We build handling and cutting machines, and need an industrial AC servo motor for their horizontal axes. It replaces worn motors and goes into new machines, and it runs on the drives already in our cabinets.

1. Output: 28 N m continuous at 1,500 rpm, 70 N m peak, and 2,000 rpm at reduced torque.
2. Drives: 380 V three-phase. They read a resolver (7 V, 10 kHz), a KTY84 temperature sensor and a PTC chain through a 12-pin M16 signal plug.
3. Mounting: IEC FF215 flange, with pilot 180 h7 x 4 and four 14.5 mm holes on a 215 mm circle. M12 bolts go in from the motor's side.
4. Shaft end: 32 k6 x 80, key 10 x 8 x 63, M10 end thread. Coupling hubs seat on the shoulder, level with the mounting face.
5. Shaft loads: 2 kN radial at the middle of the shaft end, with 0.6 kN axial either way.
6. Bearings: 20,000 h at 1,500 rpm without regreasing.
7. Room: 300 mm behind the mounting face, 210 mm wide, 185 mm above the shaft axis. Mass up to 40 kg.
8. Cooling: air up to 40 °C. There is no coolant, blown air or extra supply. The machine cools the flange about as well as a 450 x 450 x 20 mm steel plate.
9. Protection: IP54 once connected. Power cables are 12 to 30 mm thick.
10. Smoothness: cogging below 1 N m peak to peak.
11. Nothing has to be held with the power off.
12. Terminals and position sensor must be reachable with the motor mounted.
13. Shaft end and signal connection must be protected in transit.
14. Volume: 1,500 a year.

The maker is a motor builder with its own machine shop. Windings must be laid by its needle machine, whose needle is 3 mm thick, not inserted by hand. There is no budget for pressure-casting dies.

**Design reasoning**

**What the duty asks**

28 N m at 1,500 rpm (157 rad/s) is 4.4 kW at the shaft. The heat must leave a sealed body without blown air, so losses decide the machine type. An induction rotor turns about 3% of its power, some 130 W, into heat inside the rotor, where it escapes only across the gap and along the shaft. Permanent magnets avoid most of that. A fan on the shaft moves little air at low speed, and a separate fan needs a supply we don't have. The axes are horizontal, so there is no brake.

**One coil on each tooth**

A distributed winding has coils that cross at the ends and would be inserted by hand. I choose eight poles and twelve teeth with one coil each. The needle lays 48 turns of 1.32 mm wire round a tooth. A 3.5 mm lane stays free between neighbouring coils for it, and a folded separator fills the lane afterwards. The coils reach only 16 mm past the core.

The rotor is 108.4 mm across its banded magnets and 100 mm long. Rated torque needs a shear stress of 28 / (2π × 0.0542² × 0.1) = 15 kPa, reasonable without a fan. With about 2.4 mWb of useful flux a pole, a phase gives 4.44 × 100 Hz × 192 turns × 0.866 × 2.4 mWb = 177 V, or about 310 V between lines. That is 70 V under 380 V at 1,500 rpm; what the winding's resistance and inductance add at rated and peak current has still to be worked out. At 2,000 rpm it would be 410 V, so the drive must weaken the field there.

Torque is 3 × 177 / 157 = 3.4 N m per ampere. An estimated 120 W of iron, magnet and friction loss takes another 120 / 157 = 0.8 N m, so the rating needs about 8.5 A, or 6.2 A/mm². With 0.28 m a turn, a hot phase has about 0.97 ohm, and copper loss is 3 × 8.5² × 0.97 = 210 W.

**Smooth torque without skewed sheets**

The magnets lie on flats on the rotor. Cogging repeats every 15 degrees, so two magnet rows stand 7.5 degrees apart. One sheet serves both: its keyway lies 3.75 degrees off a pole, and the rear pack is turned over. Crowned magnets soften what remains.

At 2,000 rpm a 55 g magnet pulls outward with 0.055 × 0.051 × 209² = 123 N, or 0.08 MPa on its bond. A 0.4 mm glass band holds each row as well, and 0.8 mm of running gap remains.

**A body that carries heat and leaves room for bolts**

An iron body would conduct less well and add about 6.5 kg to the estimated 35, passing the 40 kg limit. A 6063 aluminium extrusion needs no draft on its fins and only one die. Its four arms leave the corners open: the housing stays 12.7 mm from each mounting bolt's centre, enough for an M12 washer of 24 mm.

The stator is shrunk in, 0.25 mm oversize. At 180 °C the 170 mm bore opens by about 0.64 mm, so the stack slides in. At 100 °C, with an H7 bore at mid-tolerance, some 0.07 mm of grip remains. Taking the stack as rigid, that gives 28 MPa hoop stress in a 9 mm wall, or 3 MPa on the seat. At a friction of 0.1 it holds about 1,300 N m; a yielding core halves that at worst, still far above 70.

**Iron where the bearings sit**

An aluminium front shield would open its 100 mm bearing seat by 0.07 mm over 60 K relative to the bearing. Both shields are therefore sand-cast iron, with 1 to 2 degrees of draft and machined fits. Eight M6 screws hold each. At 9 kN apiece and a friction of 0.15, the front joint carries 8 × 9,000 × 0.15 × 0.095 = 1,000 N m.

The front bearing, a 6309, is fixed both ways by shoulders, a circlip and a retainer. The rear 6208 slides against a wave spring, because the aluminium housing grows more than the steel shaft.

Bearing centres are 174.5 mm apart, and the 2 kN acts 67.5 mm ahead of the front one, which carries 2,000 × 242 / 174.5 = 2.8 kN. Axial load plus the 320 N spring is 0.92 kN. The equivalent load is about 3.4 kN. With a rating near 53 kN, fatigue life is over 40,000 h at 1,500 rpm.

**A shaft set by its interfaces**

The shaft is turned from 42CrMo4 and ground at its seats. At the inner end of the coupling keyway, even a plain 27 mm circle carries 59 N m of bending and 70 N m of torque at about 44 MPa. Tripled for the keyway's notch, that is 132 MPa; 42CrMo4 bears about 200 in fatigue after deductions for size and surface. The coupling key sees 70 / 0.016 = 4.4 kN on 3 × 53 mm, or 28 MPa. With 40 mm taken throughout, the shaft bows about 0.01 mm between bearings, little against the gap.

**Insulation that the needle can wind over**

Class F polyester liners stand 4 mm out of the core, and wedges lap their lips. Moulded PBT caps on the tooth ends give the wire a 2 mm radius. Liners, wedges and separators are die-cut, because their outlines are simple. The sheets are stamped: 200 for each stator and 200 for each rotor justify the dies.

**Cables leave forwards**

The terminal box lies on the upper arm. A gland on its rear wall would end about 263 mm behind the mounting face, with 37 mm left for the cable's bend. One on a side wall would reach 106 mm from the centre, past half the permitted width. So gland and signal socket face forwards, at a price named below.

The box and lid are 1.5 mm folded steel, which needs no casting tools. Phase leads and signal leads pass through separate holes. The signal leads are clipped to the far wall, away from the three M6 phase studs. An earth stud is bonded to the housing by its own lead.

The bought resolver sits on a keyed stub behind the rear bearing. Three cleats clamp its stator once it has been turned to zero. The KTY84 and three PTC beads lie on the end turns.

**Assembly and service**

The wound, varnished stator goes into the warm housing along a dowel, and its leads are drawn out. The front bearing is clamped in its shield on the bench, away from the magnets. That unit is pressed onto the finished rotor, and the circlip follows through the seal's seat. The rotor is guided into the stator, then come the rear shield, lip seal, resolver and cover. The box follows, and the leads are connected. A sleeve covers the shaft and a cap the socket in transit.

For service, four screws open the lid and four the cover, which two jacking threads push off its O-ring. Changing bearings means drawing the rotor against the magnets' pull. That pull can snatch the rotor back and crush fingers, so a screw-driven puller that also keeps the rotor centred must be ready before release, for assembly too; the force it must hold has still to be worked out.

**Check against the brief**

- Torque and speed: to be tested. The peak should take about 23 A, with some saturation allowed for.
- Drive and signals: the resolver, KTY84, PTC chain and 12-pin M16 receptacle are as asked. The buyer must still confirm the pin order and the drives' 23 A.
- Flange and shaft end: met, with pilot 180 h7 x 4, 14.5 mm holes on 215 mm, and shaft 32 k6 x 80. The face inside the pilot lies 1.5 mm back, so a hub turns clear. Screw counterbores notch the pilot's edge by 0.9 mm in eight places.
- Shaft loads: met, at 132 MPa in the notched shaft against 200.
- Bearing life: fatigue met, at twice the 20,000 h; grease life to be worked out and tested at running temperature.
- Room: met by the motor itself, at 262 mm behind the face, 188.5 mm wide with the rating plate, and 166 mm above the axis over the lid screws, within 300, 210 and 185. Not met by its cables, which need room in front of the face.
- Mass: estimated at 35 kg, to be weighed.
- Cooling: to be tested. I estimate a winding temperature of 125 °C, within class F but only 5 K below the PTC trip. The beads vary by as much, so a 145 °C triplet must replace them. With a poorly cooled flange, expect about 20 N m.
- IP54: to be tested. Cables of 22 to 30 mm fit the gland as shipped; thinner ones need the installer's reducing seal.
- Cogging: estimated at 0.4 N m, to be tested.
- No holding and transit protection: met, the latter by sleeve and cap.
- Access: lid and cover come off in place, but 185 mm leaves only 27 mm over the open box. The buyer must say whether hands and spanner have more room.
- Volume: the chosen processes suit 1,500 a year, at some 72 coils a working day and without pressure-casting dies.

Two weak spots remain. The gland ends only 11.5 mm behind the mounting face, so a machine plate that rises past the flange needs an opening for the cables. A 450 mm square plate centred on the shaft rises 225 mm above the axis, and the gland sits at 127 mm: can the buyer's machines, old ones included, be given that opening? Release waits for the buyer's answer. The fitted gland also blocks an eye bolt in the top lifting thread, so take the gland off before lifting there. The model still has the forward-facing gland in that place and the 130 °C beads, and it lacks both the plate opening for the cables and the screw-driven puller.

design.py (build123d, millimetres) builds the pieces and their assembly, and ends with product, the parts list, where each made piece names the folder of its shop programs. Its other words: bodies: what moves as one, the first standing still; joins: how the copies of a body hold; joints: a tree, each at 0 in the pose drawn; loose: taken away before the rest moves; flexible: thin and springy; cables: drawn only; order: each copy with the way it comes from, and how far; show: about six seconds of the product at work; stands: false if it is held, hung or bolted down; mounted: what a wall, door or bench holds; in_place: wound, tied or threaded where it sits; yearly: how many are made in a year; spec: the ratings, loads, sizes and flows of such a product; drives: what moves each axis; tools: tool points with their payload. Part 1 of 2:

FILE: design.py
"""Industrial AC servo motor: 188 frame, FF215 flange, 8 poles on 12 teeth, 28 N m at 1500 rpm, with a resolver."""

from math import cos, lcm, radians, sin, sqrt, tan

from build123d import *


# The shaft lies along +x, and the mounting face is x = 0. Names that end in _X are places along the shaft.
# Round pieces are built about their own z, which points to the shaft end; their x points to the far side, their y up.

CLEARANCE = {3: 3.4, 4: 4.5, 5: 5.5, 6: 6.6}
PITCH = {3: 0.5, 4: 0.7, 5: 0.8, 6: 1, 8: 1.25, 10: 1.5}
WASHER_T = {4: 0.8, 5: 1, 6: 1.6}
NUT_T = {5: 4.7, 6: 5.2}
LEAD_IN = 0.5
SPIGOT_PLAY = 0.1  # H8 / f7
CAST_DRAFT = 2
CAST_STOCK = 2.5

# Front shield. Flange and pilot: IEC 60072 FF215
FRAME = 188
HALF = FRAME / 2
FLANGE_T, FLANGE_CORNER = 25, 16.5
MOUNT_PCD, MOUNT_HOLE = 215, 14.5
PILOT_D, PILOT_BORE, PILOT_H = 179.98, 167, 4  # 180 h7
FACE_X = -1.5  # the face inside the pilot lies back, so that a hub on the shaft's shoulder turns clear
POCKETS, POCKET_DEPTH = 10, 10
POCKET_RADII = (50.5, 61, 71)
POCKET_LEADING, POCKET_TRAILING = (83.5, 92.5, 100.5), (57.5, 65.5, 73.5)  # degrees at those radii
RING_GROOVE_ID, RING_GROOVE_OD, RING_GROOVE_DEPTH = 68, 83, 4
LIFT_THREAD, LIFT_SINK_D, LIFT_X, LIFT_ANGLES = 8, 9.5, -17.5, (0, 90, 180)
LIFT_DEPTH = 15  # for a DIN 580 eye bolt
TIE_THREAD, TIE_LENGTH, TIE_NEAR, TIE_FAR = 6, 30, 56.5, 76.5
TIE_SINK_D, TIE_SINK_DEPTH = 12, 7
SPIGOT_H, FRONT_SPIGOT_D, REAR_SPIGOT_D = 11, 169, 171
FRONT_HUB_D, FRONT_WEB_X = 133, -17
BACK_POCKET_RADII, BACK_RIB = (58, 71), 17
DOWEL_D, DOWEL_L, DOWEL_AT, DOWEL_REAMED, DOWEL_DRILLED = 4, 12, (45, -80), 7, 8.5
DOWEL_SLIP_D = 4.2  # the spigots centre the shields; the dowels only clock them

# Bearings and seal
FRONT_BEARING = (45, 100, 25)  # 6309: bore, outside, width
REAR_BEARING = (40, 80, 18)  # 6208
FRONT_BEARING_X, REAR_BEARING_X = -40, -211  # their rear faces
FRONT_SHOULDER_D, CLIP_ROOM, REAR_SEAT_BORE = 88, 3, 80.02
BEARING_PROUD = 0.25  # more than the 0.12 by which a 6309 may be narrow, so the retainer always clamps it
FRONT_HUB_X = FRONT_BEARING_X + BEARING_PROUD
SEAL_D, SEAL_W, SEAL_X = 62, 8, FACE_X - 8.5  # DIN 3760, 45 x 62 x 8
SEAL_SHOULDER_D = 60  # the opened circlip goes in through it
RETAINER_D, RETAINER_T, RETAINER_PCD = 132, 5, 118
RETAINER_THREAD, RETAINER_DEPTH = 5, 14
CLIP_T, CLIP_GROOVE_W, CLIP_GROOVE_DEPTH = 1.75, 1.85, 1.25  # DIN 471, 40 and 45
WAVE_ID, WAVE_OD, WAVE_T, WAVE_FITTED, WAVES = 71, 79, 0.8, 3, 5

# Housing
HOUSING_L = 184
HOUSING_X, REAR_X = -FLANGE_T, -FLANGE_T - HOUSING_L
ARM, ARM_ROOT = 62, 10  # half the width of each of the four arms; the slant between two arms
FIN_GROOVES = [(24.5, 4, 4.5), (30, 3, 3), (38, 6.5, 7), (45, 3, 3), (52.5, 7.5, 8)]  # from the middle, width, depth
FIN_EDGE_R, SCORE_AT, SCORE_R = 0.6, 19.5, 0.6
EXTRUDED_BORE, STATOR_SEAT_D, SPIGOT_SEAT = 167, 170, SPIGOT_H + 0.5
TIE_DEPTH = 17
LEAD_HOLE_X, POWER_HOLE_D, POWER_HOLE_Y, SIGNAL_HOLE_D, SIGNAL_HOLE_Y = -189, 11, -9, 14, 7.5  # phase and signal leads leave apart
LEAD_HOLES = [(POWER_HOLE_D, LEAD_HOLE_X, POWER_HOLE_Y), (SIGNAL_HOLE_D, LEAD_HOLE_X, SIGNAL_HOLE_Y)]
GROMMET_LIP, GROMMET_SLIT = 1.5, 0.2

# Rear shield, resolver and cover
REAR_T, REAR_WEB, REAR_EAR, REAR_RIM_D = 16, 7, 11.5, 179
REAR_SINK_D, REAR_SEAT_T, REAR_TIE_LENGTH = 11, 10, 25
REAR_OUTLINE = [(HALF, 29), (89, 31), (89, 42), (83, 45), (83, ARM), (69, ARM)]  # one eighth of it
REAR_HUB_D, REAR_HUB_H, REAR_SPIGOT_BORE, REAR_SHAFT_HOLE = 96, 18, 158, 42
SENSOR_HOLE_D, SENSOR_HOLE_Y = 14, 63  # the resolver's plug passes it
RESOLVER_D, RESOLVER_BODY_D, RESOLVER_ROTOR_D, RESOLVER_BORE = 52, 47, 32, 17  # size 21
RESOLVER_L, RESOLVER_FLANGE, RESOLVER_PROUD = 26, 6, 0.5  # its flange stands proud, so the cleats always bear on it
RESOLVER_KEY, RESOLVER_KEYWAY = (4, 4, 16, 2.5), 1.8  # DIN 6885 A: width, height, length, depth in the shaft; depth in the hub
RESOLVER_PLUG, RESOLVER_PLUG_AT = (8, 13, 6), (25, -17.5)
CLEAT_PCD, CLEAT_D, CLEAT_T, CLEAT_THREAD, CLEAT_DEPTH, CLEAT_TURN = 59, 11, 1.5, 3, 6, 30
COVER_X = REAR_X - REAR_T
RESOLVER_X = COVER_X + RESOLVER_FLANGE - RESOLVER_PROUD
RESOLVER_KEY_X = RESOLVER_X - RESOLVER_L / 2
COVER_D, COVER_WALL, COVER_PCD, COVER_THREAD, COVER_DEPTH = 178, 4, 168, 5, 10
COVER_JACKS = 2  # threads in its rim, in which two of its own screws push it off
COVER_H, COVER_FOOT_D, COVER_TOP_D = 37, 152, 92
COVER_SPIGOT_D, COVER_PLAY, COVER_SPIGOT_H, COVER_BORE = 156, 0.1, 6.5, 144

# O-rings on the spigots of both shields and of the cover, squeezed by a quarter
ORING_CORD, ORING_GROOVE_W, ORING_GROOVE_DEPTH, ORING_Z, ORING_LEAD_IN = 2, 2.65, 1.5, 2.6, 1
FRONT_ORING, REAR_ORING, COVER_ORING = (d - 2 * ORING_GROOVE_DEPTH for d in (FRONT_SPIGOT_D, REAR_SPIGOT_D, COVER_SPIGOT_D))

# Stator
SHEET, SHEETS = 0.5, 200  # in stator and rotor
STACK_L = SHEET * SHEETS
STACK_FRONT_X = -70
STACK_REAR_X, STACK_MID_X = STACK_FRONT_X - STACK_L, STACK_FRONT_X - STACK_L / 2
# The stack is shrunk in with the housing at 180 C; at 100 C it is still 0.07 tight and holds some 1000 N m
STATOR_SHRINK, STATOR_BORE = 0.25, 110
STATOR_D, STATOR_SEAT_X = STATOR_SEAT_D + STATOR_SHRINK, STACK_REAR_X - 1
TEETH, TOOTH_W, TOOTH_TIP, SLOT_BOTTOM = 12, 14, 57.5, 76.5
TOOTH_ANGLE = 360 / TEETH
SLOT_MOUTH, SLOT_R = 3.5, 1.5
WELD_GROOVES, WELD_GROOVE_D = 4, 3
# A dowel at the mouth of the seat runs in the stack's notch and clocks it on its way in
GUIDE_X, NOTCH_W, NOTCH_AT = STACK_REAR_X + 3, DOWEL_D + 1, HALF - DOWEL_L - 0.5
PEG_AT, PEG_HOLE, PEG_D, PEG_L = 78.8, 2.5, 2.4, 3
# Liners and wedges stand out of the stack, and each wedge laps its liner's lips: 4 or more of creepage to the core everywhere
LINER_T, LINER_OUT, LINER_MOUTH = 0.5, 4, SLOT_MOUTH + 0.3
LINER_L = STACK_L + 2 * LINER_OUT
WEDGE_W, WEDGE_T = 13, 1
CAP_T, CAP_SADDLE_R, CAP_WALL, CAP_WALL_H, CAP_INNER, CAP_ROOT, CAP_OUTER = 2, 2, 1.6, 15, 55.2, 77.1, 81
CAP_SADDLE = LINER_OUT + CAP_SADDLE_R
COIL_END, COIL_END_R, COIL_PLAY = CAP_SADDLE + 10, 9, 0.2
COIL_INNER, COIL_OUTER = TOOTH_TIP + LINER_T + WEDGE_T + COIL_PLAY, SLOT_BOTTOM - LINER_T - 0.7  # along the slot's middle
NEEDLE_LANE = SLOT_MOUTH  # between the two coils of a slot; once they are wound, the phase separator fills it
COIL_L, COIL_REAR_X = STACK_L + 2 * COIL_END, STACK_REAR_X - COIL_END
SEPARATOR_H = SLOT_BOTTOM - TOOTH_TIP - 2 * LINER_T - WEDGE_T
PROBE, PROBE_AT = (4, 12, 3), 71.5  # in their sleeves

# Rotor
POLES, ROTOR_FLAT, ROTOR_BORE = 8, 47.8, 55
# Against cogging the magnets are crowned, and their two rows stand half a cogging period apart: 0.4 N m is left, peak to peak
MAGNET_W, MAGNET_H, MAGNET_L, MAGNET_CROWN_R, BAND_T = 30, 6, 49.8, 36, 0.4
CROWN_AT, SKEW = ROTOR_FLAT + MAGNET_H - MAGNET_CROWN_R, 360 / lcm(POLES, TEETH) / 2
MAGNET_SEAT_W, MAGNET_RIB = MAGNET_W + 0.2, 0.6
ROTOR_HOLE_D, ROTOR_HOLE_PCD = 9, 77
RING_D, RING_T, RING_EDGE = 94, 6, 0.8  # steel, like the shaft, so they stay tight when hot; they end below the magnets
CORE_KEY = (16, 10, 90, 6)  # DIN 6885 A: width, height, length, depth in the shaft

# Shaft. Its end: IEC 60072, 32 k6 x 80, with a DIN 6885 A key; all under the sleeve
END_D, END_L, END_THREAD, END_THREAD_DEPTH, END_CENTRE_D = 32.01, 80, 10, 30, 13
END_KEY, END_KEY_X = (10, 8, 63, 5), 42
KEY_ANGLE, KEYWAY_TIGHT = 142, 0.02  # P9
SEAL_TRACK_D, FRONT_SEAT_D, REAR_SEAT_D = 44.96, 45.01, 40.01  # h8, k5, k5
FRONT_ABUTMENT_D, COLLAR_D, CORE_SEAT_D, REAR_ABUTMENT_D = 54, 62, 55.06, 48
COLLAR_X, CORE_SEAT_END_X, REAR_SEAT_END_X = -46, -178, -217
STUB_SHOULDER_D, STUB_D, STUB_THREAD, STUB_PITCH, SHAFT_REAR_X = 24, 16.98, 15, 1, -256
STUB_NUT_D, STUB_NUT_T = 24, 8.6
RELIEF_W, RELIEF_DEPTH, THREAD_RELIEF_D = 2, 0.3, 13.5

# Shaft sleeve
SLEEVE_X, SLEEVE_WALL, SLEEVE_HOLE, SLEEVE_DRAFT = 0.5, 1.5, 10, 1
SLEEVE_L = END_L - SLEEVE_X + SLEEVE_WALL
SLEEVE_GRIP_D, SLEEVE_FLARE_D, SLEEVE_FLARE_L = 31.6, 55, 9  # its tip is 0.4 tight on the shaft
SLEEVE_RIB_W, SLEEVE_RIB_ROOT, SLEEVE_RIB_TIP = 13.2, 24, 20.7

# Terminal box
BOX_L, BOX_W, BOX_H, BOX_T, BOX_BEND_R = 172, 132, 61, 1.5, 1.5
BOX_FRONT_X = -51
BOX_X = BOX_FRONT_X - BOX_L / 2
BOX_GASKET_T, BOX_GASKET_FITTED, BOX_GASKET_L, BOX_GASKET_W, BOX_GASKET_SLOT = 4, 2.5, 156, 122, 18
BOX_GASKET_X = REAR_X + BOX_GASKET_L / 2
BOX_Z = FRAME + BOX_GASKET_FITTED
FLOOR_Z = BOX_Z + BOX_T
BOX_SCREWS = [(x, y) for x in (-80, -190) for y in (45, -45)]
BOX_THREAD, BOX_THREAD_DEPTH, SPACER_D, SPACER_L = 5, 9, 10, 10  # the box stands on spacers, sunk to the root of the fins
SPACER_SINK_D, SPACER_SINK_DEPTH = SPACER_D + 1, SPACER_L - BOX_GASKET_FITTED
BOND_AT, BOND_THREAD, BOND_SPACER_D = (-65, 0), 6, 12  # the earth screw, inside the gasket's land
SEAM_GAP = 0.2
POST, POST_BOSS_D, POST_THREAD_DEPTH = 9, 6, 12  # the lid is screwed down on the bosses
POST_L = BOX_H - BOX_T - BOX_BEND_R
LID_L, LID_W, LID_H, LID_BEND_R, LID_THREAD = 176, 136, 7, 1, 4
LID_WASHER_D = 7.6  # DIN 128
LID_PITCH = (BOX_L - 2 * BOX_T - POST, BOX_W - 2 * BOX_T - POST)
LID_GASKET_T, LID_GASKET_FITTED, LID_GASKET_W = 3, 2, 7
LID_GASKET = (LID_L - 2 * BOX_T, LID_W - 2 * BOX_T)
LID_Z = BOX_Z + BOX_H + LID_GASKET_FITTED + BOX_T
ENTRY_H = 30.5  # gland and socket, above the box's underside
GLAND_Y, GLAND_THREAD, GLAND_PITCH, GLAND_HOLE, GLAND_TURN = -26, 40, 1.5, 40.5, 14  # EN 62444, M40 x 1.5
# The gland is shipped open to its full bore; the installer adds the reducing seal that suits his cable
GLAND_FLATS, GLAND_CORNERS, GLAND_CLAMP_D, GLAND_BORE = 50, 56, 45, 32
SOCKET_Y, SOCKET_THREAD, SOCKET_HOLE, SOCKET_L, SOCKET_BACK = 43.5, 16, 16.2, 17.5, 12  # M16 x 1
DUST_CAP_D, DUST_CAP_RIM_D, DUST_CAP_L, DUST_CAP_TOP, DUST_CAP_GRIP_D = 18.4, 19.6, 12, 1.5, 15.4
GLAND_WASHER_T, SOCKET_WASHER_T, WASHER_SQUEEZED = 1.5, 1, 0.8
PLUG_D, PLUG_L, PLUG_FACE = 13, 22, 6
CLIP_PLACES, CLIP_H, CLIP_BORE, CLIP_OUT = (-165, -115), 30, 8, 6.5  # they keep the signal leads on the far wall
BOARD, BOARD_X, BOARD_FOOT, BOARD_HOLES_Y = (34, 100, 12), -140, 8, 42
STUD_PITCH, STUD_COLLAR, STUD_L = 22, 3, 20
EARTH_AT, LOCK_WASHER_T, SPRING_WASHER_T = (-80, 22), 0.7, 0.5
LUG_T, LUG_L, LUG_BARREL_D, LUG_BARREL_L, LUG_BARREL_Z = 0.8, 22, 5.6, 10, 2.9
PLATE, PLATE_X = (70, 34, 0.5), -117

TIE_POINTS = [(sx * a, sy * b) for a, b in ((TIE_NEAR, TIE_FAR), (TIE_FAR, TIE_NEAR)) for sx in (1, -1) for sy in (1, -1)]
AXIS = Location(Plane((0, 0, HALF), x_dir=(0, 1, 0), z_dir=(1, 0, 0)))
FLIP = Rot(180, 0, 0)


def along(x, turn=0):
    """A place on the motor's axis, turned about it."""
    return AXIS * Pos(0, 0, x) * Rot(0, 0, turn)


def polar(r, angle):
    return r * cos(radians(angle)), r * sin(radians(angle))


def bolt_circle(pcd, count=4, first=45):
    return [polar(pcd / 2, first + k * 360 / count) for k in range(count)]


def half_section(*points, rounds=()):
    """The half section (r, z) of a round piece. rounds: (corner, radius)."""
    with BuildSketch(Plane.XZ) as section:
        Polygon(*points, align=None)
        for corner, radius in rounds:
            fillet(section.vertices().sort_by_distance((*corner, 0))[0], radius)
    return section.sketch


def ring_section(bore, outside, low, high, edge):
    """The half section of a plain ring with its four edges broken."""
    with BuildSketch(Plane.XZ) as section:
        with Locations((bore / 2, low)):
            Rectangle((outside - bore) / 2, high - low, align=Align.MIN)
        chamfer(section.vertices(), edge)
    return section.sketch


def o_ring_groove(root, z):
    """Its half section."""
    low, high = z - ORING_GROOVE_W / 2, z + ORING_GROOVE_W / 2
    return half_section((root / 2, low), (root / 2 + ORING_CORD, low), (root / 2 + ORING_CORD, high), (root / 2, high))


def blind_hole(d, depth, drill=None, drilled=None):
    """A hole down from z = 0; below it the drill goes on and ends in its point."""
    drill, drilled = drill or d, drilled or depth
    step = [(drill / 2, -depth), (drill / 2, -drilled)] if drilled > depth else []
    with BuildPart() as hole:
        revolve(half_section((0, 0), (d / 2, 0), (d / 2, -depth), *step, (0, -drilled - drill / 2 / tan(radians(59)))), Axis.Z)
    return hole.part


def tap_drill(d):
    return round(d - PITCH[d] + 0.01, 1)


def drilled_depth(d, depth):
    return depth + 3 * PITCH[d]


def tapped_hole(d, depth):
    return blind_hole(d, depth, tap_drill(d), drilled_depth(d, depth))


def face_pocket():
    """One of the swept pockets in the front shield's face, from the casting's skin down."""
    leading, trailing = ([polar(r, a) for r, a in zip(POCKET_RADII, side)] for side in (POCKET_LEADING, POCKET_TRAILING))
    with BuildPart() as pocket:
        with BuildSketch(Plane.XY.offset(CAST_STOCK)) as mouth:
            with BuildLine():
                ThreePointArc(*trailing)
                RadiusArc(trailing[2], leading[2], -POCKET_RADII[2])
                ThreePointArc(*leading[::-1])
                RadiusArc(leading[0], trailing[0], POCKET_RADII[0])
            make_face()
            fillet(mouth.vertices().sort_by_distance(trailing[2])[0], 6)
            fillet([mouth.vertices().sort_by_distance(corner)[0] for corner in (trailing[0], leading[0], leading[2])], 2.2)
        extrude(amount=-POCKET_DEPTH - CAST_STOCK, taper=CAST_DRAFT)
        fillet(pocket.faces().sort_by(Axis.Z)[0].edges(), 1.5)
    return pocket.part


def back_pocket():
    """One of the four hollows between the front shield's hub, ribs and spigot."""
    skin = FRONT_HUB_X - CAST_STOCK
    with BuildPart() as pocket:
        with BuildSketch(Plane.XY.offset(skin)) as mouth:
            Circle(BACK_POCKET_RADII[1] + 1)
            Circle(BACK_POCKET_RADII[0] - 1, mode=Mode.SUBTRACT)
            with Locations((BACK_RIB / 2 - 1, BACK_RIB / 2 - 1)):
                Rectangle(HALF, HALF, align=Align.MIN, mode=Mode.INTERSECT)
            fillet(mouth.vertices(), 5)
        extrude(amount=FRONT_WEB_X - skin, taper=CAST_DRAFT)
        fillet(pocket.faces().sort_by(Axis.Z)[-1].edges(), 3)
    return pocket.part


def flange_outline(grow=0):
    with BuildSketch() as outline:
        Rectangle(FRAME + 2 * grow, FRAME + 2 * grow)
        chamfer(outline.vertices(), FLANGE_CORNER + grow * (2 - sqrt(2)))
    return outline.sketch


def make_front_shield():
    bore, seat = FRONT_BEARING[1] / 2, FRONT_BEARING_X + FRONT_BEARING[2]
    pilot, spigot, c = PILOT_D / 2, (FRONT_SPIGOT_D - SPIGOT_PLAY) / 2, LEAD_IN
    spigot_end = -FLANGE_T - SPIGOT_H
    with BuildPart() as shield:
        extrude(flange_outline(), -FLANGE_T)
        # Pilot ring
        revolve(half_section((PILOT_BORE / 2, 0), (pilot, 0), (pilot, PILOT_H - c), (pilot - c, PILOT_H), (PILOT_BORE / 2 + c, PILOT_H), (PILOT_BORE / 2, PILOT_H - c)), Axis.Z)
        # Sunken face inside it
        with BuildSketch():
            Circle(PILOT_BORE / 2)
        extrude(amount=FACE_X, mode=Mode.SUBTRACT)
        # Spigot and bearing hub
        revolve(half_section((0, -FLANGE_T), (spigot, -FLANGE_T), (spigot, spigot_end + c), (spigot - c, spigot_end), (FRONT_HUB_D / 2, spigot_end), (FRONT_HUB_D / 2, FRONT_HUB_X), (0, FRONT_HUB_X)), Axis.Z)
        revolve(o_ring_groove(FRONT_ORING, -FLANGE_T - ORING_Z), Axis.Z, mode=Mode.SUBTRACT)
        # Seal seat, room for the circlip, bearing seat
        revolve(half_section((0, FACE_X), (SEAL_D / 2 + c, FACE_X), (SEAL_D / 2, FACE_X - c), (SEAL_D / 2, SEAL_X), (SEAL_SHOULDER_D / 2, SEAL_X), (SEAL_SHOULDER_D / 2, seat + CLIP_ROOM),
                             (FRONT_SHOULDER_D / 2, seat + CLIP_ROOM), (FRONT_SHOULDER_D / 2, seat), (bore, seat), (bore, FRONT_HUB_X + c), (bore + c, FRONT_HUB_X), (0, FRONT_HUB_X)), Axis.Z, mode=Mode.SUBTRACT)
        # Ring groove round the seal
        with BuildSketch(Plane.XY.offset(FACE_X)):
            Circle(RING_GROOVE_OD / 2)
            Circle(RING_GROOVE_ID / 2, mode=Mode.SUBTRACT)
        extrude(amount=-RING_GROOVE_DEPTH, mode=Mode.SUBTRACT)
        revolve(half_section((RING_GROOVE_OD / 2, FACE_X), (RING_GROOVE_OD / 2 + 1, FACE_X), (RING_GROOVE_OD / 2, FACE_X - 1)), Axis.Z, mode=Mode.SUBTRACT)
        front, back = face_pocket(), back_pocket()
        with PolarLocations(0, POCKETS):
            add(front, mode=Mode.SUBTRACT)
        with PolarLocations(0, 4, start_angle=45):
            add(back, mode=Mode.SUBTRACT)
        with Locations(*bolt_circle(MOUNT_PCD)):
            Hole(MOUNT_HOLE / 2)
        with Locations((0, 0, PILOT_H)), Locations(*TIE_POINTS):
            CounterBoreHole(CLEARANCE[TIE_THREAD] / 2, TIE_SINK_D / 2, TIE_SINK_DEPTH + PILOT_H)
        lifting, retaining, dowel = tapped_hole(LIFT_THREAD, LIFT_DEPTH), tapped_hole(RETAINER_THREAD, RETAINER_DEPTH), blind_hole(DOWEL_SLIP_D, DOWEL_REAMED)
        # Threads for a lifting eye: on top and on each side
        with Locations(*[Plane((*polar(HALF, a), LIFT_X), z_dir=(*polar(1, a), 0)) for a in LIFT_ANGLES]):
            add(lifting, mode=Mode.SUBTRACT)
            Cone(0, LIFT_SINK_D / 2, LIFT_SINK_D / 2, align=(Align.CENTER, Align.CENTER, Align.MAX), mode=Mode.SUBTRACT)
        with Locations(*[Pos(*at, FRONT_HUB_X) * FLIP for at in bolt_circle(RETAINER_PCD)]):
            add(retaining, mode=Mode.SUBTRACT)
        with Locations(Pos(*DOWEL_AT, -FLANGE_T) * FLIP):
            add(dowel, mode=Mode.SUBTRACT)
    return shield.part


def housing_profile():
    """The extrusion: four finned arms round the bore; the corners are free for the mounting bolts."""
    with BuildSketch() as profile:
        Rectangle(FRAME, 2 * ARM)
        Rectangle(2 * ARM, FRAME)
        chamfer([v for v in profile.vertices() if max(abs(v.X), abs(v.Y)) < HALF - 1], ARM_ROOT)
        fillet([v for v in profile.vertices() if max(abs(v.X), abs(v.Y)) < HALF - 1], 6)
        for at, width, depth in FIN_GROOVES:
            with PolarLocations(HALF, 4), Locations((0, at), (0, -at)):
                SlotOverall(2 * depth, width, mode=Mode.SUBTRACT)
        fillet([v for v in profile.vertices() if max(abs(v.X), abs(v.Y)) > HALF - 0.01], FIN_EDGE_R)
        with PolarLocations(HALF, 4), Locations((0, SCORE_AT), (0, -SCORE_AT)):
            Circle(SCORE_R, mode=Mode.SUBTRACT)
        Circle(EXTRUDED_BORE / 2, mode=Mode.SUBTRACT)
    return profile.sketch


def make_housing():
    front, rear, seat, c = FRONT_SPIGOT_D / 2, REAR_SPIGOT_D / 2, STATOR_SEAT_D / 2, ORING_LEAD_IN
    shoulder, mouth, end = STACK_FRONT_X - HOUSING_X, STATOR_SEAT_X - HOUSING_X, -HOUSING_L
    with BuildPart() as housing:
        extrude(housing_profile(), -HOUSING_L)
        # Seats of the front spigot, and of the stator and the rear spigot
        revolve(half_section((0, 0), (front + c, 0), (front, -c), (front, -SPIGOT_SEAT), (0, -SPIGOT_SEAT)), Axis.Z, mode=Mode.SUBTRACT)
        revolve(half_section((0, shoulder), (seat, shoulder), (seat, mouth), (rear, mouth - 2), (rear, end + c), (rear + c, end), (0, end)), Axis.Z, mode=Mode.SUBTRACT)
        tie, dowel, box_screw = tapped_hole(TIE_THREAD, TIE_DEPTH), blind_hole(DOWEL_D, DOWEL_REAMED, DOWEL_D - 0.2, DOWEL_DRILLED), tapped_hole(BOX_THREAD, BOX_THREAD_DEPTH)
        with Locations(*TIE_POINTS), Locations(Pos(), Pos(0, 0, end) * FLIP):
            add(tie, mode=Mode.SUBTRACT)
        with Locations(DOWEL_AT), Locations(Pos(), Pos(0, 0, end) * FLIP):
            add(dowel, mode=Mode.SUBTRACT)
        # Under the terminal box: seats and threads for its screws; through the wall, the leads, the earth screw and the stator's dowel
        top = Plane((0, HALF, -HOUSING_X), x_dir=(0, 0, 1), z_dir=(0, 1, 0))
        with Locations(top.offset(-SPACER_SINK_DEPTH)), Locations(*BOX_SCREWS):
            Cylinder(SPACER_SINK_D / 2, SPACER_SINK_DEPTH, align=(Align.CENTER, Align.CENTER, Align.MIN), mode=Mode.SUBTRACT)
            add(box_screw, mode=Mode.SUBTRACT)
        with BuildSketch(top):
            for d, x, y in (*LEAD_HOLES, (BOND_THREAD, *BOND_AT), (DOWEL_D, GUIDE_X, 0)):
                with Locations((x, y)):
                    Circle(d / 2)
        extrude(amount=-HALF / 2, mode=Mode.SUBTRACT)
    return housing.part


def rear_outline():
    quarter = REAR_OUTLINE + [(y, x) for x, y in reversed(REAR_OUTLINE)]
    with BuildSketch() as outline:
        Polygon(*[Vector(p).rotate(Axis.Z, a) for a in range(0, 360, 90) for p in quarter], align=None)
        fillet([v for v in outline.vertices() if sorted((round(abs(v.X)), round(abs(v.Y)))) == sorted(REAR_OUTLINE[4])], 5.5)
        fillet([v for v in outline.vertices() if tuple(sorted((round(abs(v.X), 3), round(abs(v.Y), 3)), reverse=True)) in REAR_OUTLINE], 3)
    return outline.sketch


def rear_crown():
    """What stands higher than the ears: the round rim, and the four tabs."""
    quarter = REAR_OUTLINE[:3] + [(REAR_RIM_D / 2 - 17, 47)]
    arm = quarter + [(x, -y) for x, y in reversed(quarter)]
    with BuildSketch() as crown:
        with PolarLocations(0, 4):
            Polygon(*arm[::-1], align=None)
        Circle(REAR_RIM_D / 2)
        fillet(crown.vertices(), 3)
    return crown.sketch


def make_rear_shield():
    hub, spigot, inside, c = REAR_HUB_D / 2, (REAR_SPIGOT_D - SPIGOT_PLAY) / 2, REAR_SPIGOT_BORE / 2, LEAD_IN
    bore, floor, seat = REAR_SEAT_BORE / 2, REAR_BEARING_X - WAVE_FITTED - REAR_X, RESOLVER_X - REAR_X
    register, lean = COVER_SPIGOT_D / 2, tan(radians(CAST_DRAFT))
    with BuildPart() as shield:
        extrude(rear_outline(), -REAR_EAR, taper=1)
        extrude(rear_crown(), -REAR_T, taper=1)
        # Bearing hub and spigot
        revolve(half_section((0, 0), (0, REAR_HUB_H), (hub - lean * REAR_HUB_H, REAR_HUB_H), (hub, 0), (inside, 0), (inside + lean * SPIGOT_H, SPIGOT_H), (spigot - c, SPIGOT_H), (spigot, SPIGOT_H - c), (spigot, -1), (0, -1),
                             rounds=[((hub, 0), 3), ((inside, 0), 3)]), Axis.Z)
        revolve(o_ring_groove(REAR_ORING, ORING_Z), Axis.Z, mode=Mode.SUBTRACT)
        # Hollow under the cover, with the cover's register
        revolve(half_section((hub - lean * (REAR_T - REAR_WEB), -REAR_T), (hub, -REAR_WEB), (register - 2, -REAR_WEB), (register - 2, -REAR_T + COVER_SPIGOT_H + c), (register, -REAR_T + COVER_SPIGOT_H + c),
                             (register, -REAR_T + 1), (register + c, -REAR_T), rounds=[((hub, -REAR_WEB), 3), ((register - 2, -REAR_WEB), 1.5)]), Axis.Z, mode=Mode.SUBTRACT)
        # Sliding bearing seat and resolver seat
        revolve(half_section((0, REAR_HUB_H), (bore + 1, REAR_HUB_H), (bore, REAR_HUB_H - 1), (bore, floor), (REAR_SHAFT_HOLE / 2, floor), (REAR_SHAFT_HOLE / 2, seat), (RESOLVER_D / 2, seat),
                             (RESOLVER_D / 2, -REAR_T + c), (RESOLVER_D / 2 + c, -REAR_T), (0, -REAR_T)), Axis.Z, mode=Mode.SUBTRACT)
        with Locations(*[Pos(*at, -REAR_T) * FLIP for at in TIE_POINTS]):
            CounterBoreHole(CLEARANCE[TIE_THREAD] / 2, REAR_SINK_D / 2, REAR_T - REAR_SEAT_T)
        with Locations((0, SENSOR_HOLE_Y)):
            Hole(SENSOR_HOLE_D / 2)
        cover_screw, cleat_screw, dowel = tapped_hole(COVER_THREAD, COVER_DEPTH), tapped_hole(CLEAT_THREAD, CLEAT_DEPTH), blind_hole(DOWEL_SLIP_D, DOWEL_REAMED)
        with Locations(*[Pos(*at, -REAR_T) * FLIP for at in bolt_circle(COVER_PCD)]):
            add(cover_screw, mode=Mode.SUBTRACT)
        with Locations(*[Pos(*at, -REAR_T) * FLIP for at in bolt_circle(CLEAT_PCD, 3, CLEAT_TURN)]):
            add(cleat_screw, mode=Mode.SUBTRACT)
        with Locations(DOWEL_AT):
            add(dowel, mode=Mode.SUBTRACT)
    return shield.part


def cover_shell():
    """The cover's cone, as points from the foot of its outside round to the mouth of its inside."""
    return [(COVER_FOOT_D / 2, -COVER_WALL), (COVER_TOP_D / 2, -COVER_H), (0, -COVER_H), (0, COVER_WALL - COVER_H), (COVER_TOP_D / 2 - 1.8, COVER_WALL - COVER_H), (COVER_BORE / 2, -2.5)]


def cover_rounds():
    shell = cover_shell()
    return [(shell[0], 3), (shell[1], 8), (shell[4], 4), (shell[5], 4)]


def make_sensor_cover():
    rim, spigot, c = COVER_D / 2, (COVER_SPIGOT_D - COVER_PLAY) / 2, LEAD_IN
    with BuildPart() as cover:
        revolve(half_section(*cover_shell(), (COVER_BORE / 2 + 0.4, COVER_SPIGOT_H), (spigot - c, COVER_SPIGOT_H), (spigot, COVER_SPIGOT_H - c), (spigot, 0), (rim, 0), (rim, -COVER_WALL),
                             rounds=cover_rounds()), Axis.Z)
        revolve(o_ring_groove(COVER_ORING, ORING_Z), Axis.Z, mode=Mode.SUBTRACT)
        with Locations(*bolt_circle(COVER_PCD)):
            Hole(CLEARANCE[COVER_THREAD] / 2)
        with Locations(*bolt_circle(COVER_PCD, COVER_JACKS, 0)):
            Hole(COVER_THREAD / 2)
    return cover.part


def make_bearing_retainer():
    with BuildPart() as retainer:
        with BuildSketch():
            Circle(RETAINER_D / 2)
            Circle(FRONT_SHOULDER_D / 2, mode=Mode.SUBTRACT)
            with Locations(*bolt_circle(RETAINER_PCD)):
                Circle(CLEARANCE[RETAINER_THREAD] / 2, mode=Mode.SUBTRACT)
        extrude(amount=RETAINER_T)
    return retainer.part


def slot_corners(inset=0):
    """The corners of the slot that lies on +x, from one tooth's tip round its bottom to the other's."""
    half = radians(TOOTH_ANGLE / 2)
    side = [(x, x * tan(half) - (TOOTH_W / 2 + inset) / cos(half)) for x in (TOOTH_TIP + inset, SLOT_BOTTOM - inset)]
    return side + [(x, -y) for x, y in reversed(side)]


def liner_corners(inset=0):
    """The same, from the edge of one of the liner's lips to the other's."""
    return [(TOOTH_TIP + inset, LINER_MOUTH / 2), *slot_corners(inset), (TOOTH_TIP + inset, -LINER_MOUTH / 2)]


def make_stator_lamination():
    corners = slot_corners()
    with BuildSketch() as slot:
        Polygon(*corners[::-1], align=None)
        fillet(slot.vertices(), SLOT_R)
        with Locations((STATOR_BORE / 2, 0)):
            Rectangle(2 * (TOOTH_TIP - STATOR_BORE / 2) + 1, SLOT_MOUTH)
    with BuildPart() as lamination:
        with BuildSketch():
            Circle(STATOR_D / 2)
            Circle(STATOR_BORE / 2, mode=Mode.SUBTRACT)
            with PolarLocations(0, TEETH, start_angle=TOOTH_ANGLE / 2):
                add(slot.sketch, mode=Mode.SUBTRACT)
            with PolarLocations(PEG_AT, TEETH):
                Circle(PEG_HOLE / 2, mode=Mode.SUBTRACT)
            # The weld seams lie in these grooves, below the seat
            with PolarLocations(STATOR_D / 2, WELD_GROOVES, start_angle=TOOTH_ANGLE):
                Circle(WELD_GROOVE_D / 2, mode=Mode.SUBTRACT)
            with Locations((0, NOTCH_AT)):
                Rectangle(NOTCH_W, STATOR_D / 2 - NOTCH_AT + 1, align=(Align.CENTER, Align.MIN), mode=Mode.SUBTRACT)
        extrude(amount=SHEET)
    return lamination.part


def make_slot_liner():
    outer, inner = liner_corners(), liner_corners(LINER_T)
    with BuildPart() as liner:
        with BuildSketch() as section:
            Polygon(*outer[::-1], *inner, align=None)
            for corners, radius in ((outer, SLOT_R), (inner, SLOT_R - LINER_T)):
                fillet([section.vertices().sort_by_distance(corner)[0] for corner in corners[1:-1]], radius)
        extrude(amount=LINER_L / 2, both=True)
    return liner.part


def make_slot_wedge():
    with BuildPart() as wedge:
        with BuildSketch():
            RectangleRounded(WEDGE_W, LINER_L, 1)
        extrude(amount=WEDGE_T)
    return wedge.part


def make_phase_separator():
    """A folded strip that stands on the wedge and lies against both coils of its slot; its fold, on the origin, points to +x."""
    with BuildPart() as separator:
        with BuildSketch():
            SlotOverall(2 * SEPARATOR_H, NEEDLE_LANE, align=(Align.MAX, Align.CENTER))
            with Locations((-LINER_T, 0)):
                SlotOverall(2 * SEPARATOR_H, NEEDLE_LANE - 2 * LINER_T, align=(Align.MAX, Align.CENTER), mode=Mode.SUBTRACT)
            Rectangle(2 * SEPARATOR_H, 2 * NEEDLE_LANE, mode=Mode.INTERSECT)
        extrude(amount=COIL_L / 2, both=True)
    return separator.part


def cap_hollow():
    """The room under the cap's saddle."""
    with BuildPart() as hollow:
        with BuildSketch():
            with Locations(((CAP_INNER + CAP_WALL + CAP_ROOT) / 2, 0)):
                RectangleRounded(CAP_ROOT - CAP_INNER - CAP_WALL - 1, TOOTH_W - 2 * CAP_T, 1)
        extrude(amount=CAP_SADDLE - CAP_T, taper=1)
    return hollow.part


def make_tooth_cap():
    """It lies on the end of a tooth, between two liners: the end turns run over its saddle, between its two walls."""
    inner_w, outer_w, hollow = 19, 20, cap_hollow()
    with BuildPart() as cap:
        with BuildSketch(Plane.YZ.offset(CAP_INNER + CAP_WALL / 2)) as saddle:
            Trapezoid(TOOTH_W, CAP_SADDLE, 89, align=(Align.CENTER, Align.MIN))
            fillet(saddle.vertices().group_by(Axis.Y)[-1], CAP_SADDLE_R)
        extrude(amount=CAP_ROOT - CAP_INNER)
        with BuildSketch():
            with Locations((CAP_ROOT + CAP_WALL / 2, 0)):
                Rectangle(CAP_OUTER - CAP_ROOT - CAP_WALL / 2, TOOTH_W - 3, align=(Align.MIN, Align.CENTER))
        extrude(amount=CAP_T, taper=1)
        for start, width in ((CAP_INNER, inner_w), (CAP_ROOT, outer_w)):
            with BuildSketch():
                with Locations((start, 0)):
                    Rectangle(CAP_WALL, width, align=(Align.MIN, Align.CENTER))
            extrude(amount=CAP_WALL_H, taper=0.7)
        add(hollow, mode=Mode.SUBTRACT)
        with BuildSketch():
            with Locations((PEG_AT, 0)):
                Circle(PEG_D / 2)
        extrude(amount=-PEG_L, taper=1)
    return cap.part


def make_coil():
    """48 turns round the tooth on +x, wound by a needle of 3; each side has 134 mm2 beside the needle's lane, 49 % of it copper."""
    half = radians(TOOTH_ANGLE / 2)
    bore = TOOTH_W / 2 + LINER_T + COIL_PLAY
    with BuildSketch() as sides:
        inner, outer = ([((x - bore * sin(half)) / cos(half), bore), tuple(Vector(x, -NEEDLE_LANE / 2).rotate(Axis.Z, TOOTH_ANGLE / 2))[:2]] for x in (COIL_INNER, COIL_OUTER))
        side = inner + outer[::-1]
        Polygon(*[(x, -y) for x, y in side], *side[::-1], align=None)
    with BuildPart() as coil:
        for at in (STATOR_BORE / 2, CAP_ROOT):
            with BuildSketch(Plane.YZ.offset(at)):
                RectangleRounded(2 * (at * tan(half) - NEEDLE_LANE / 2 / cos(half)), COIL_L, COIL_END_R)
        loft()
        extrude(sides.sketch, COIL_L, both=True, mode=Mode.INTERSECT)
        # Past the liners' ends the wire is drawn tight over the rounds of the saddles
        with BuildSketch(Plane.YZ) as window:
            Rectangle(2 * bore, STACK_L + 2 * CAP_SADDLE)
            chamfer(window.vertices(), CAP_SADDLE_R - COIL_PLAY / 2)
            fillet([v for v in window.vertices() if abs(v.X) < TOOTH_W / 2], CAP_SADDLE_R)
        extrude(amount=CAP_ROOT, mode=Mode.SUBTRACT)
    return coil.part


def rotor_corners():
    """The rotor's outline: a seat for each magnet, with a rib between each two."""
    seat, top = MAGNET_SEAT_W / 2, ROTOR_FLAT + MAGNET_RIB
    pole = [(top, -seat), (ROTOR_FLAT, -seat), (ROTOR_FLAT, seat), (top, seat), (top, top * tan(radians(180 / POLES)))]
    return [tuple(Vector(p).rotate(Axis.Z, k * 360 / POLES))[:2] for k in range(POLES) for p in pole]


def core_keyway():
    """The width of the keyway in the rotor's sheets, and how far it reaches from the axis."""
    width, height, _, depth = CORE_KEY
    return width + 0.04, ROTOR_BORE / 2 - depth + height + 0.3


def make_rotor_lamination():
    """Its keyway lies half the skew off a pole; the rear pack is turned over, which sets the two rows apart."""
    width, reach = core_keyway()
    with BuildPart() as lamination:
        with BuildSketch():
            Polygon(*rotor_corners(), align=None)
            Circle(ROTOR_BORE / 2, mode=Mode.SUBTRACT)
            Rectangle(reach, width, rotation=SKEW / 2, align=(Align.MIN, Align.CENTER), mode=Mode.SUBTRACT)
            with PolarLocations(ROTOR_HOLE_PCD / 2, POLES):
                Circle(ROTOR_HOLE_D / 2, mode=Mode.SUBTRACT)
        extrude(amount=SHEET)
    return lamination.part


def make_magnet():
    with BuildPart() as magnet:
        with BuildSketch():
            with Locations((CROWN_AT, 0)):
                Circle(MAGNET_CROWN_R)
            with Locations((ROTOR_FLAT, 0)):
                Rectangle(2 * MAGNET_H, MAGNET_W, align=(Align.MIN, Align.CENTER), mode=Mode.INTERSECT)
        extrude(amount=MAGNET_L / 2, both=True)
    return magnet.part


def make_band():
    """Wound under tension over one row: it lies on the crowns, and runs straight from each to the next."""
    with BuildPart() as band:
        for radius, mode in ((MAGNET_CROWN_R + BAND_T, Mode.ADD), (MAGNET_CROWN_R, Mode.SUBTRACT)):
            with BuildSketch() as outline:
                RegularPolygon(CROWN_AT + radius / cos(radians(180 / POLES)), POLES)
                fillet(outline.vertices(), radius)
            extrude(amount=MAGNET_L / 2, both=True, mode=mode)
    return band.part


def make_balance_ring():
    with BuildPart() as ring:
        revolve(ring_section(ROTOR_BORE, RING_D, 0, RING_T, RING_EDGE), Axis.Z)
    return ring.part


def shaft_grooves():
    """Each groove's root diameter and its two flanks: grinding reliefs, circlip grooves, thread relief."""
    front_clip, rear_shoulder = FRONT_BEARING_X + FRONT_BEARING[2], REAR_BEARING_X + REAR_BEARING[2]
    nut_face = RESOLVER_X - RESOLVER_L
    return [(round(END_D) - 2 * RELIEF_DEPTH, 0, RELIEF_W),
            (FRONT_BEARING[0] - 2 * CLIP_GROOVE_DEPTH, front_clip, front_clip + CLIP_GROOVE_W),
            (FRONT_BEARING[0] - 2 * RELIEF_DEPTH, FRONT_BEARING_X, FRONT_BEARING_X + RELIEF_W),
            (REAR_BEARING[0] - 2 * RELIEF_DEPTH, rear_shoulder - RELIEF_W, rear_shoulder),
            (REAR_BEARING[0] - 2 * CLIP_GROOVE_DEPTH, REAR_BEARING_X - CLIP_GROOVE_W, REAR_BEARING_X),
            (THREAD_RELIEF_D, nut_face - 1, nut_face + 1)]


def shaft_outline():
    """The shaft's outside as (diameter, z), from its drive end to its sensor end."""
    clip, collar_end, rear_shoulder = FRONT_BEARING_X + FRONT_BEARING[2], STACK_FRONT_X + RING_T, REAR_BEARING_X + REAR_BEARING[2]
    nut_face, c = RESOLVER_X - RESOLVER_L, LEAD_IN
    return [(END_D - 2, END_L), (END_D, END_L - 1), (END_D, 0),
            (SEAL_TRACK_D - 1.6, 0), (SEAL_TRACK_D, -2), (SEAL_TRACK_D, clip + 1), (FRONT_SEAT_D, clip + 0.5), (FRONT_SEAT_D, FRONT_BEARING_X),
            (FRONT_ABUTMENT_D, FRONT_BEARING_X), (FRONT_ABUTMENT_D, COLLAR_X), (COLLAR_D - 2, COLLAR_X), (COLLAR_D, COLLAR_X - 1), (COLLAR_D, collar_end),
            (CORE_SEAT_D, collar_end), (CORE_SEAT_D, CORE_SEAT_END_X + 2), (CORE_SEAT_D - 1, CORE_SEAT_END_X),
            (REAR_ABUTMENT_D, CORE_SEAT_END_X), (REAR_ABUTMENT_D, rear_shoulder),
            (REAR_SEAT_D, rear_shoulder), (REAR_SEAT_D, REAR_SEAT_END_X + 1), (REAR_SEAT_D - 2 * c, REAR_SEAT_END_X),
            (STUB_SHOULDER_D, REAR_SEAT_END_X), (STUB_SHOULDER_D, RESOLVER_X), (STUB_D, RESOLVER_X), (STUB_D, nut_face + 0.5),
            (STUB_THREAD, nut_face), (STUB_THREAD, SHAFT_REAR_X + 1), (STUB_THREAD - 2, SHAFT_REAR_X)]


def make_shaft():
    with BuildPart() as shaft:
        revolve(half_section((0, END_L), *[(d / 2, z) for d, z in shaft_outline()], (0, SHAFT_REAR_X)), Axis.Z)
        for root, low, high in shaft_grooves():
            revolve(half_section((root / 2, low), (COLLAR_D, low), (COLLAR_D, high), (root / 2, high)), Axis.Z, mode=Mode.SUBTRACT)
        # Closed keyways, all in line, for the coupling, the rotor's sheets and the resolver
        for (width, _, length, depth), d, z in ((END_KEY, round(END_D), END_KEY_X), (CORE_KEY, ROTOR_BORE, STACK_MID_X), (RESOLVER_KEY, RESOLVER_BORE, RESOLVER_KEY_X)):
            with BuildSketch(Plane.YZ.offset(d / 2 - depth)):
                with Locations((0, z)):
                    SlotOverall(length, width - KEYWAY_TIGHT, rotation=90)
            extrude(amount=2 * depth, mode=Mode.SUBTRACT)
        end_thread = tapped_hole(END_THREAD, END_THREAD_DEPTH)
        with Locations((0, 0, END_L)):
            add(end_thread, mode=Mode.SUBTRACT)
            Cone(0, END_CENTRE_D / 2, END_CENTRE_D / 2 / tan(radians(30)), align=(Align.CENTER, Align.CENTER, Align.MAX), mode=Mode.SUBTRACT)  # DIN 332 D
    return shaft.part


def make_key(width, height, length, depth):
    """It lies on its bottom face, x = 0, along z."""
    with BuildPart() as key:
        with BuildSketch(Plane.YZ):
            SlotOverall(length, width, rotation=90)
        extrude(amount=height)
        chamfer(key.faces().filter_by(Plane.YZ).edges(), 0.4)
    return key.part


def sleeve_body(inset):
    """The sleeve's outside (inset 0) or the room in it (inset: its wall): a flared cone with a rib over the key."""
    lean = tan(radians(SLEEVE_DRAFT))
    top, tip = SLEEVE_L - inset, SLEEVE_GRIP_D / 2 + SLEEVE_WALL - inset
    neck = (tip + lean * (SLEEVE_L - SLEEVE_WALL - SLEEVE_FLARE_L), SLEEVE_FLARE_L - inset / 2)
    mouth = [(SLEEVE_FLARE_D / 2 - 2 * inset, 0)] if inset else [(SLEEVE_FLARE_D / 2, 0), (SLEEVE_FLARE_D / 2, SLEEVE_WALL), (SLEEVE_FLARE_D / 2 - 2.4, SLEEVE_WALL)]
    with BuildPart() as body:
        revolve(half_section((0, 0), *mouth, neck, (tip, top), (0, top), rounds=[(neck, 4 + inset), ((tip, top), 1.8 - inset)]), Axis.Z)
        for z, reach, width in ((0, SLEEVE_RIB_ROOT, SLEEVE_RIB_W + 2 * lean * SLEEVE_L * 0.6), (top, SLEEVE_RIB_TIP, SLEEVE_RIB_W)):
            with BuildSketch(Plane.XY.offset(z)) as rib:
                Rectangle(reach - inset, width - 2 * inset, align=(Align.MIN, Align.CENTER))
                fillet(rib.vertices().group_by(Axis.X)[-1], 1.8 - inset)
        loft()
    return body.part


def make_shaft_sleeve():
    outside, room = sleeve_body(0), sleeve_body(SLEEVE_WALL)
    with BuildPart() as sleeve:
        add(outside)
        add(room, mode=Mode.SUBTRACT)
        with Locations((0, 0, SLEEVE_L)):
            Hole(SLEEVE_HOLE / 2)
    return sleeve.part


def folded_tray(length, width, height, radius):
    """A sheet with four sides folded up; the long sides lap the ends of the short ones."""
    # Seams and corner reliefs are welded shut and dressed; they are drawn open
    bend, relief = radius + BOX_T, BOX_T / 2
    with BuildPart() as tray:
        for plane, across, run in ((Plane.YZ, width, length), (Plane.XZ, length, width)):
            with BuildSketch(plane):
                with Locations((0, height)):
                    RectangleRounded(across, 2 * height, bend)
                    RectangleRounded(across - 2 * BOX_T, 2 * (height - BOX_T), radius, mode=Mode.SUBTRACT)
                    Rectangle(across, height, align=(Align.CENTER, Align.MIN), mode=Mode.SUBTRACT)
            extrude(amount=run / 2 - bend, both=True)
        with BuildSketch(Plane.XY.offset(bend + relief)):
            with GridLocations(0, width - BOX_T, 1, 2):
                Rectangle(length, BOX_T)
            with GridLocations(length - BOX_T, 0, 2, 1):
                Rectangle(BOX_T, width - 2 * BOX_T - 2 * SEAM_GAP)
        extrude(amount=height - bend - relief)
    return tray.part


def box_floor_holes():
    """Diameter and place of each hole in the box's floor: screws, grommets, and the press-in studs."""
    holes = [(CLEARANCE[BOX_THREAD], *at) for at in BOX_SCREWS] + [(CLEARANCE[BOND_THREAD], *BOND_AT), *LEAD_HOLES]
    holes += [(6, *EARTH_AT), (5, BOARD_X, BOARD_HOLES_Y), (5, BOARD_X, -BOARD_HOLES_Y)]
    return [(d, x - BOX_X, y) for d, x, y in holes]


def make_terminal_box():
    tray = folded_tray(BOX_L, BOX_W, BOX_H, BOX_BEND_R)
    with BuildPart() as box:
        add(tray)
        with BuildSketch():
            for d, x, y in box_floor_holes():
                with Locations((x, y)):
                    Circle(d / 2)
        extrude(amount=BOX_T, mode=Mode.SUBTRACT)
        with BuildSketch(Plane.YZ.offset(BOX_L / 2)):
            for d, y in ((GLAND_HOLE, GLAND_Y), (SOCKET_HOLE, SOCKET_Y)):
                with Locations((y, ENTRY_H)):
                    Circle(d / 2)
        extrude(amount=-BOX_T, mode=Mode.SUBTRACT)
    return box.part


def make_corner_post():
    thread = tapped_hole(LID_THREAD, POST_THREAD_DEPTH)
    with BuildPart() as post:
        with BuildSketch():
            Rectangle(POST, POST)
        extrude(amount=-POST_L)
        with BuildSketch():
            Circle(POST_BOSS_D / 2)
        extrude(amount=LID_GASKET_FITTED)
        with Locations((0, 0, LID_GASKET_FITTED)):
            add(thread, mode=Mode.SUBTRACT)
    return post.part


def make_lid():
    """Built as it is folded, with its lip up."""
    tray = folded_tray(LID_L, LID_W, LID_H, LID_BEND_R)
    with BuildPart() as lid:
        add(tray)
        with GridLocations(*LID_PITCH, 2, 2):
            Hole(CLEARANCE[LID_THREAD] / 2)
    return lid.part


def lid_gasket_window():
    """The window's corners; they leave a pad on each post."""
    x, y, pad = BOX_L / 2 - LID_GASKET_W, BOX_W / 2 - LID_GASKET_W, 11
    half = [(x, pad - y), (x, y - pad), (x - pad, y), (pad - x, y)]
    return half + [(-u, -v) for u, v in half]


def make_lid_gasket():
    with BuildPart() as gasket:
        with BuildSketch():
            RectangleRounded(*LID_GASKET, 1)
            Polygon(*lid_gasket_window(), align=None, mode=Mode.SUBTRACT)
            with GridLocations(*LID_PITCH, 2, 2):
                Circle(POST_BOSS_D / 2, mode=Mode.SUBTRACT)
        extrude(amount=LID_GASKET_T)
    return gasket.part

def box_gasket_holes():
    holes = [(SPACER_SINK_D, *at) for at in BOX_SCREWS] + [(BOND_SPACER_D + 0.5, *BOND_AT)]
    return [(d, x - BOX_GASKET_X, y) for d, x, y in holes]


def make_box_gasket():
    with BuildPart() as gasket:
        with BuildSketch():
            RectangleRounded(BOX_GASKET_L, BOX_GASKET_W, 4)
            for d, x, y in box_gasket_holes():
                with Locations((x, y)):
                    Circle(d / 2, mode=Mode.SUBTRACT)
            # Room for both grommets
            with Locations((LEAD_HOLE_X - BOX_GASKET_X, 0)):
                SlotCenterToCenter(2 * SIGNAL_HOLE_Y, BOX_GASKET_SLOT, rotation=90, mode=Mode.SUBTRACT)
        extrude(amount=BOX_GASKET_T)
    return gasket.part


def make_socket_cap():
    """Its origin is the underside of its rim; the skirt hangs below."""
    rim, lean = 2.5, tan(radians(1))
    skirt, floor = DUST_CAP_L - rim, rim - DUST_CAP_TOP
    corner, mouth = (DUST_CAP_RIM_D / 2 - 0.1, rim), DUST_CAP_GRIP_D / 2 + 0.6 * lean * (skirt + floor)
    with BuildPart() as cap:
        revolve(half_section((0, rim), corner, (DUST_CAP_RIM_D / 2, 0), (DUST_CAP_D / 2 + lean * skirt, 0), (DUST_CAP_D / 2, -skirt),
                             (mouth + LEAD_IN, -skirt), (mouth, LEAD_IN - skirt), (DUST_CAP_GRIP_D / 2, floor), (0, floor), rounds=[(corner, 1.5), ((DUST_CAP_GRIP_D / 2, floor), 0.4)]), Axis.Z)
    return cap.part


def make_rating_plate():
    with BuildPart() as plate:
        with BuildSketch():
            RectangleRounded(*PLATE[:2], 2)
        extrude(amount=PLATE[2])
    return plate.part


# Bought pieces


def make_screw(d, length):
    """ISO 4762."""
    head, key = {3: (5.5, 2.5), 4: (7, 3), 5: (8.5, 4), 6: (10, 5)}[d]
    with BuildPart() as screw:
        revolve(half_section((0, -length), (0.4 * d, -length), (d / 2, 0.1 * d - length), (d / 2, 0), (head / 2, 0), (head / 2, 0.9 * d), (0.45 * head, d), (0, d)), Axis.Z)
        with BuildSketch(Plane.XY.offset(d)):
            RegularPolygon(key / 2, 6, major_radius=False)
        extrude(amount=-0.55 * d, mode=Mode.SUBTRACT)
    return screw.part


def make_nut(d, flats, height):
    corner, bevel = 0.6 * flats, min(0.06 * flats, height / 4)
    with BuildPart() as nut:
        with BuildSketch():
            RegularPolygon(flats / 2, 6, major_radius=False)
        extrude(amount=height)
        revolve(half_section((d / 2, 0), (flats / 2, 0), (corner, bevel), (corner, height - bevel), (flats / 2, height), (d / 2, height)), Axis.Z, mode=Mode.INTERSECT)
    return nut.part


def make_stub_nut():
    """GUK: slots for a hook spanner, and a nylon ring that locks it."""
    with BuildPart() as nut:
        revolve(ring_section(STUB_THREAD, STUB_NUT_D, 0, STUB_NUT_T, LEAD_IN), Axis.Z)
        with BuildSketch():
            with PolarLocations(STUB_NUT_D / 2, 4):
                Rectangle(3.6, 4)
        extrude(amount=STUB_NUT_T, mode=Mode.SUBTRACT)
    return nut.part


def make_cleat():
    """Its heel, on +x, stands on the shield; its toe presses on the resolver's flange."""
    with BuildPart() as cleat:
        Cylinder(CLEAT_D / 2, CLEAT_T + RESOLVER_PROUD, align=(Align.CENTER, Align.CENTER, Align.MIN))
        with Locations((CLEAT_D / 4, 0)):
            Box(CLEAT_D, CLEAT_D, RESOLVER_PROUD, align=(Align.MAX, Align.CENTER, Align.MIN), mode=Mode.SUBTRACT)
        Hole(1.6)
    return cleat.part


def make_disc(bore, outside, thickness):
    with BuildPart() as disc:
        Cylinder(outside / 2, thickness, align=(Align.CENTER, Align.CENTER, Align.MIN))
        Hole(bore / 2)
    return disc.part


def make_lock_washer(bore, outside):
    """Toothed and pressed flat; its teeth bite through the paint."""
    with BuildPart() as washer:
        with BuildSketch():
            Circle(outside / 2)
            Circle(bore / 2, mode=Mode.SUBTRACT)
            with PolarLocations(outside / 2, 8):
                Rectangle(2.2, 1.4, mode=Mode.SUBTRACT)
        extrude(amount=LOCK_WASHER_T)
    return washer.part


def make_pin(d, length):
    with BuildPart() as pin:
        Cylinder(d / 2, length, align=(Align.CENTER, Align.CENTER, Align.MIN))
        chamfer(pin.edges().filter_by(GeomType.CIRCLE), 0.4)
    return pin.part


def make_press_stud(d, length):
    with BuildPart() as stud:
        Cylinder(d / 2, length, align=(Align.CENTER, Align.CENTER, Align.MIN))
        chamfer(stud.edges().sort_by(Axis.Z)[-1], 0.6)
    return stud.part


def make_inner_ring(bore, outside, width):
    with BuildPart() as ring:
        revolve(ring_section(bore, bore + 0.31 * (outside - bore), 0, width, 1), Axis.Z)
        with Locations((0, 0, width / 2)):
            Torus((bore + outside) / 4, 0.15 * (outside - bore) + 0.03, mode=Mode.SUBTRACT)
    return ring.part


def make_outer_ring(bore, outside, width):
    """With both shields, and the balls as the ring that they sweep."""
    section = outside - bore
    with BuildPart() as ring:
        revolve(ring_section(outside - 0.31 * section, outside, 0, width, 1), Axis.Z)
        with Locations((0, 0, width / 2)):
            Torus((bore + outside) / 4, 0.15 * section)
        for low in (1.2, width - 2):
            revolve(ring_section(bore + 0.31 * section + 0.4, outside - 0.2 * section, low, low + 0.8, 0.2), Axis.Z)
    return ring.part


def make_circlip(shaft):
    """DIN 471, as it sits in its groove."""
    root = shaft / 2 - CLIP_GROOVE_DEPTH
    with BuildPart() as clip:
        with BuildSketch():
            with Locations((-1, 0)):
                Circle(root + 3.6)
            with Locations((root + 3, 4.2), (root + 3, -4.2)):
                Circle(3)
                Circle(1.25, mode=Mode.SUBTRACT)
            Circle(root, mode=Mode.SUBTRACT)
            Rectangle(shaft, 3, align=(Align.MIN, Align.CENTER), mode=Mode.SUBTRACT)
        extrude(amount=CLIP_T)
    return clip.part


def make_wave_spring():
    """Drawn 0.1 into each seat; free, it stands 4.1 high."""
    steps, rise = 8 * WAVES, WAVE_FITTED - WAVE_T + 0.2
    with BuildPart() as spring:
        for first in (0, steps // 2):
            for k in range(first, first + steps // 2 + 1):
                with BuildSketch(Plane.XZ.rotated((0, 0, k * 360 / steps))):
                    with Locations((WAVE_ID / 2, rise * (1 - cos(radians(k * 360 / 8))) / 2 - 0.1)):
                        Rectangle((WAVE_OD - WAVE_ID) / 2, WAVE_T, align=Align.MIN)
            loft(ruled=True)
    return spring.part


def make_lip_seal():
    lip, case = SEAL_TRACK_D / 2 - 0.25, SEAL_D / 2
    with BuildPart() as seal:
        revolve(half_section((case, 0), (case - 0.5, SEAL_W), (lip + 1.2, SEAL_W), (lip + 1.2, 4.5), (lip, 2.5), (lip + 1.2, 1), (lip + 3.2, 1), (lip + 3.2, SEAL_W - 2), (case - 2, SEAL_W - 2), (case - 2, 0)), Axis.Z)
        revolve(ring_section(SEAL_D - 3, SEAL_D, 0, SEAL_W, 0.4), Axis.Z)
    return seal.part


def make_o_ring(bore):
    with BuildPart() as ring:
        Torus((bore + ORING_CORD) / 2, ORING_CORD / 2)
    return ring.part


def make_grommet(hole, wall, bore):
    """Slit on one side: it goes round the leads once they and their plugs are through the hole."""
    with BuildPart() as grommet:
        revolve(ring_section(bore, hole + 2 * GROMMET_LIP, -2, 0, 0.6), Axis.Z)
        revolve(ring_section(bore, hole + 2 * GROMMET_LIP, wall, wall + 2, 0.6), Axis.Z)
        revolve(half_section((bore / 2, -1), (hole / 2, -1), (hole / 2, wall + 1), (bore / 2, wall + 1)), Axis.Z)
        Box(hole, GROMMET_SLIT, 2 * (wall + 3), align=(Align.MIN, Align.CENTER, Align.CENTER), mode=Mode.SUBTRACT)
    return grommet.part
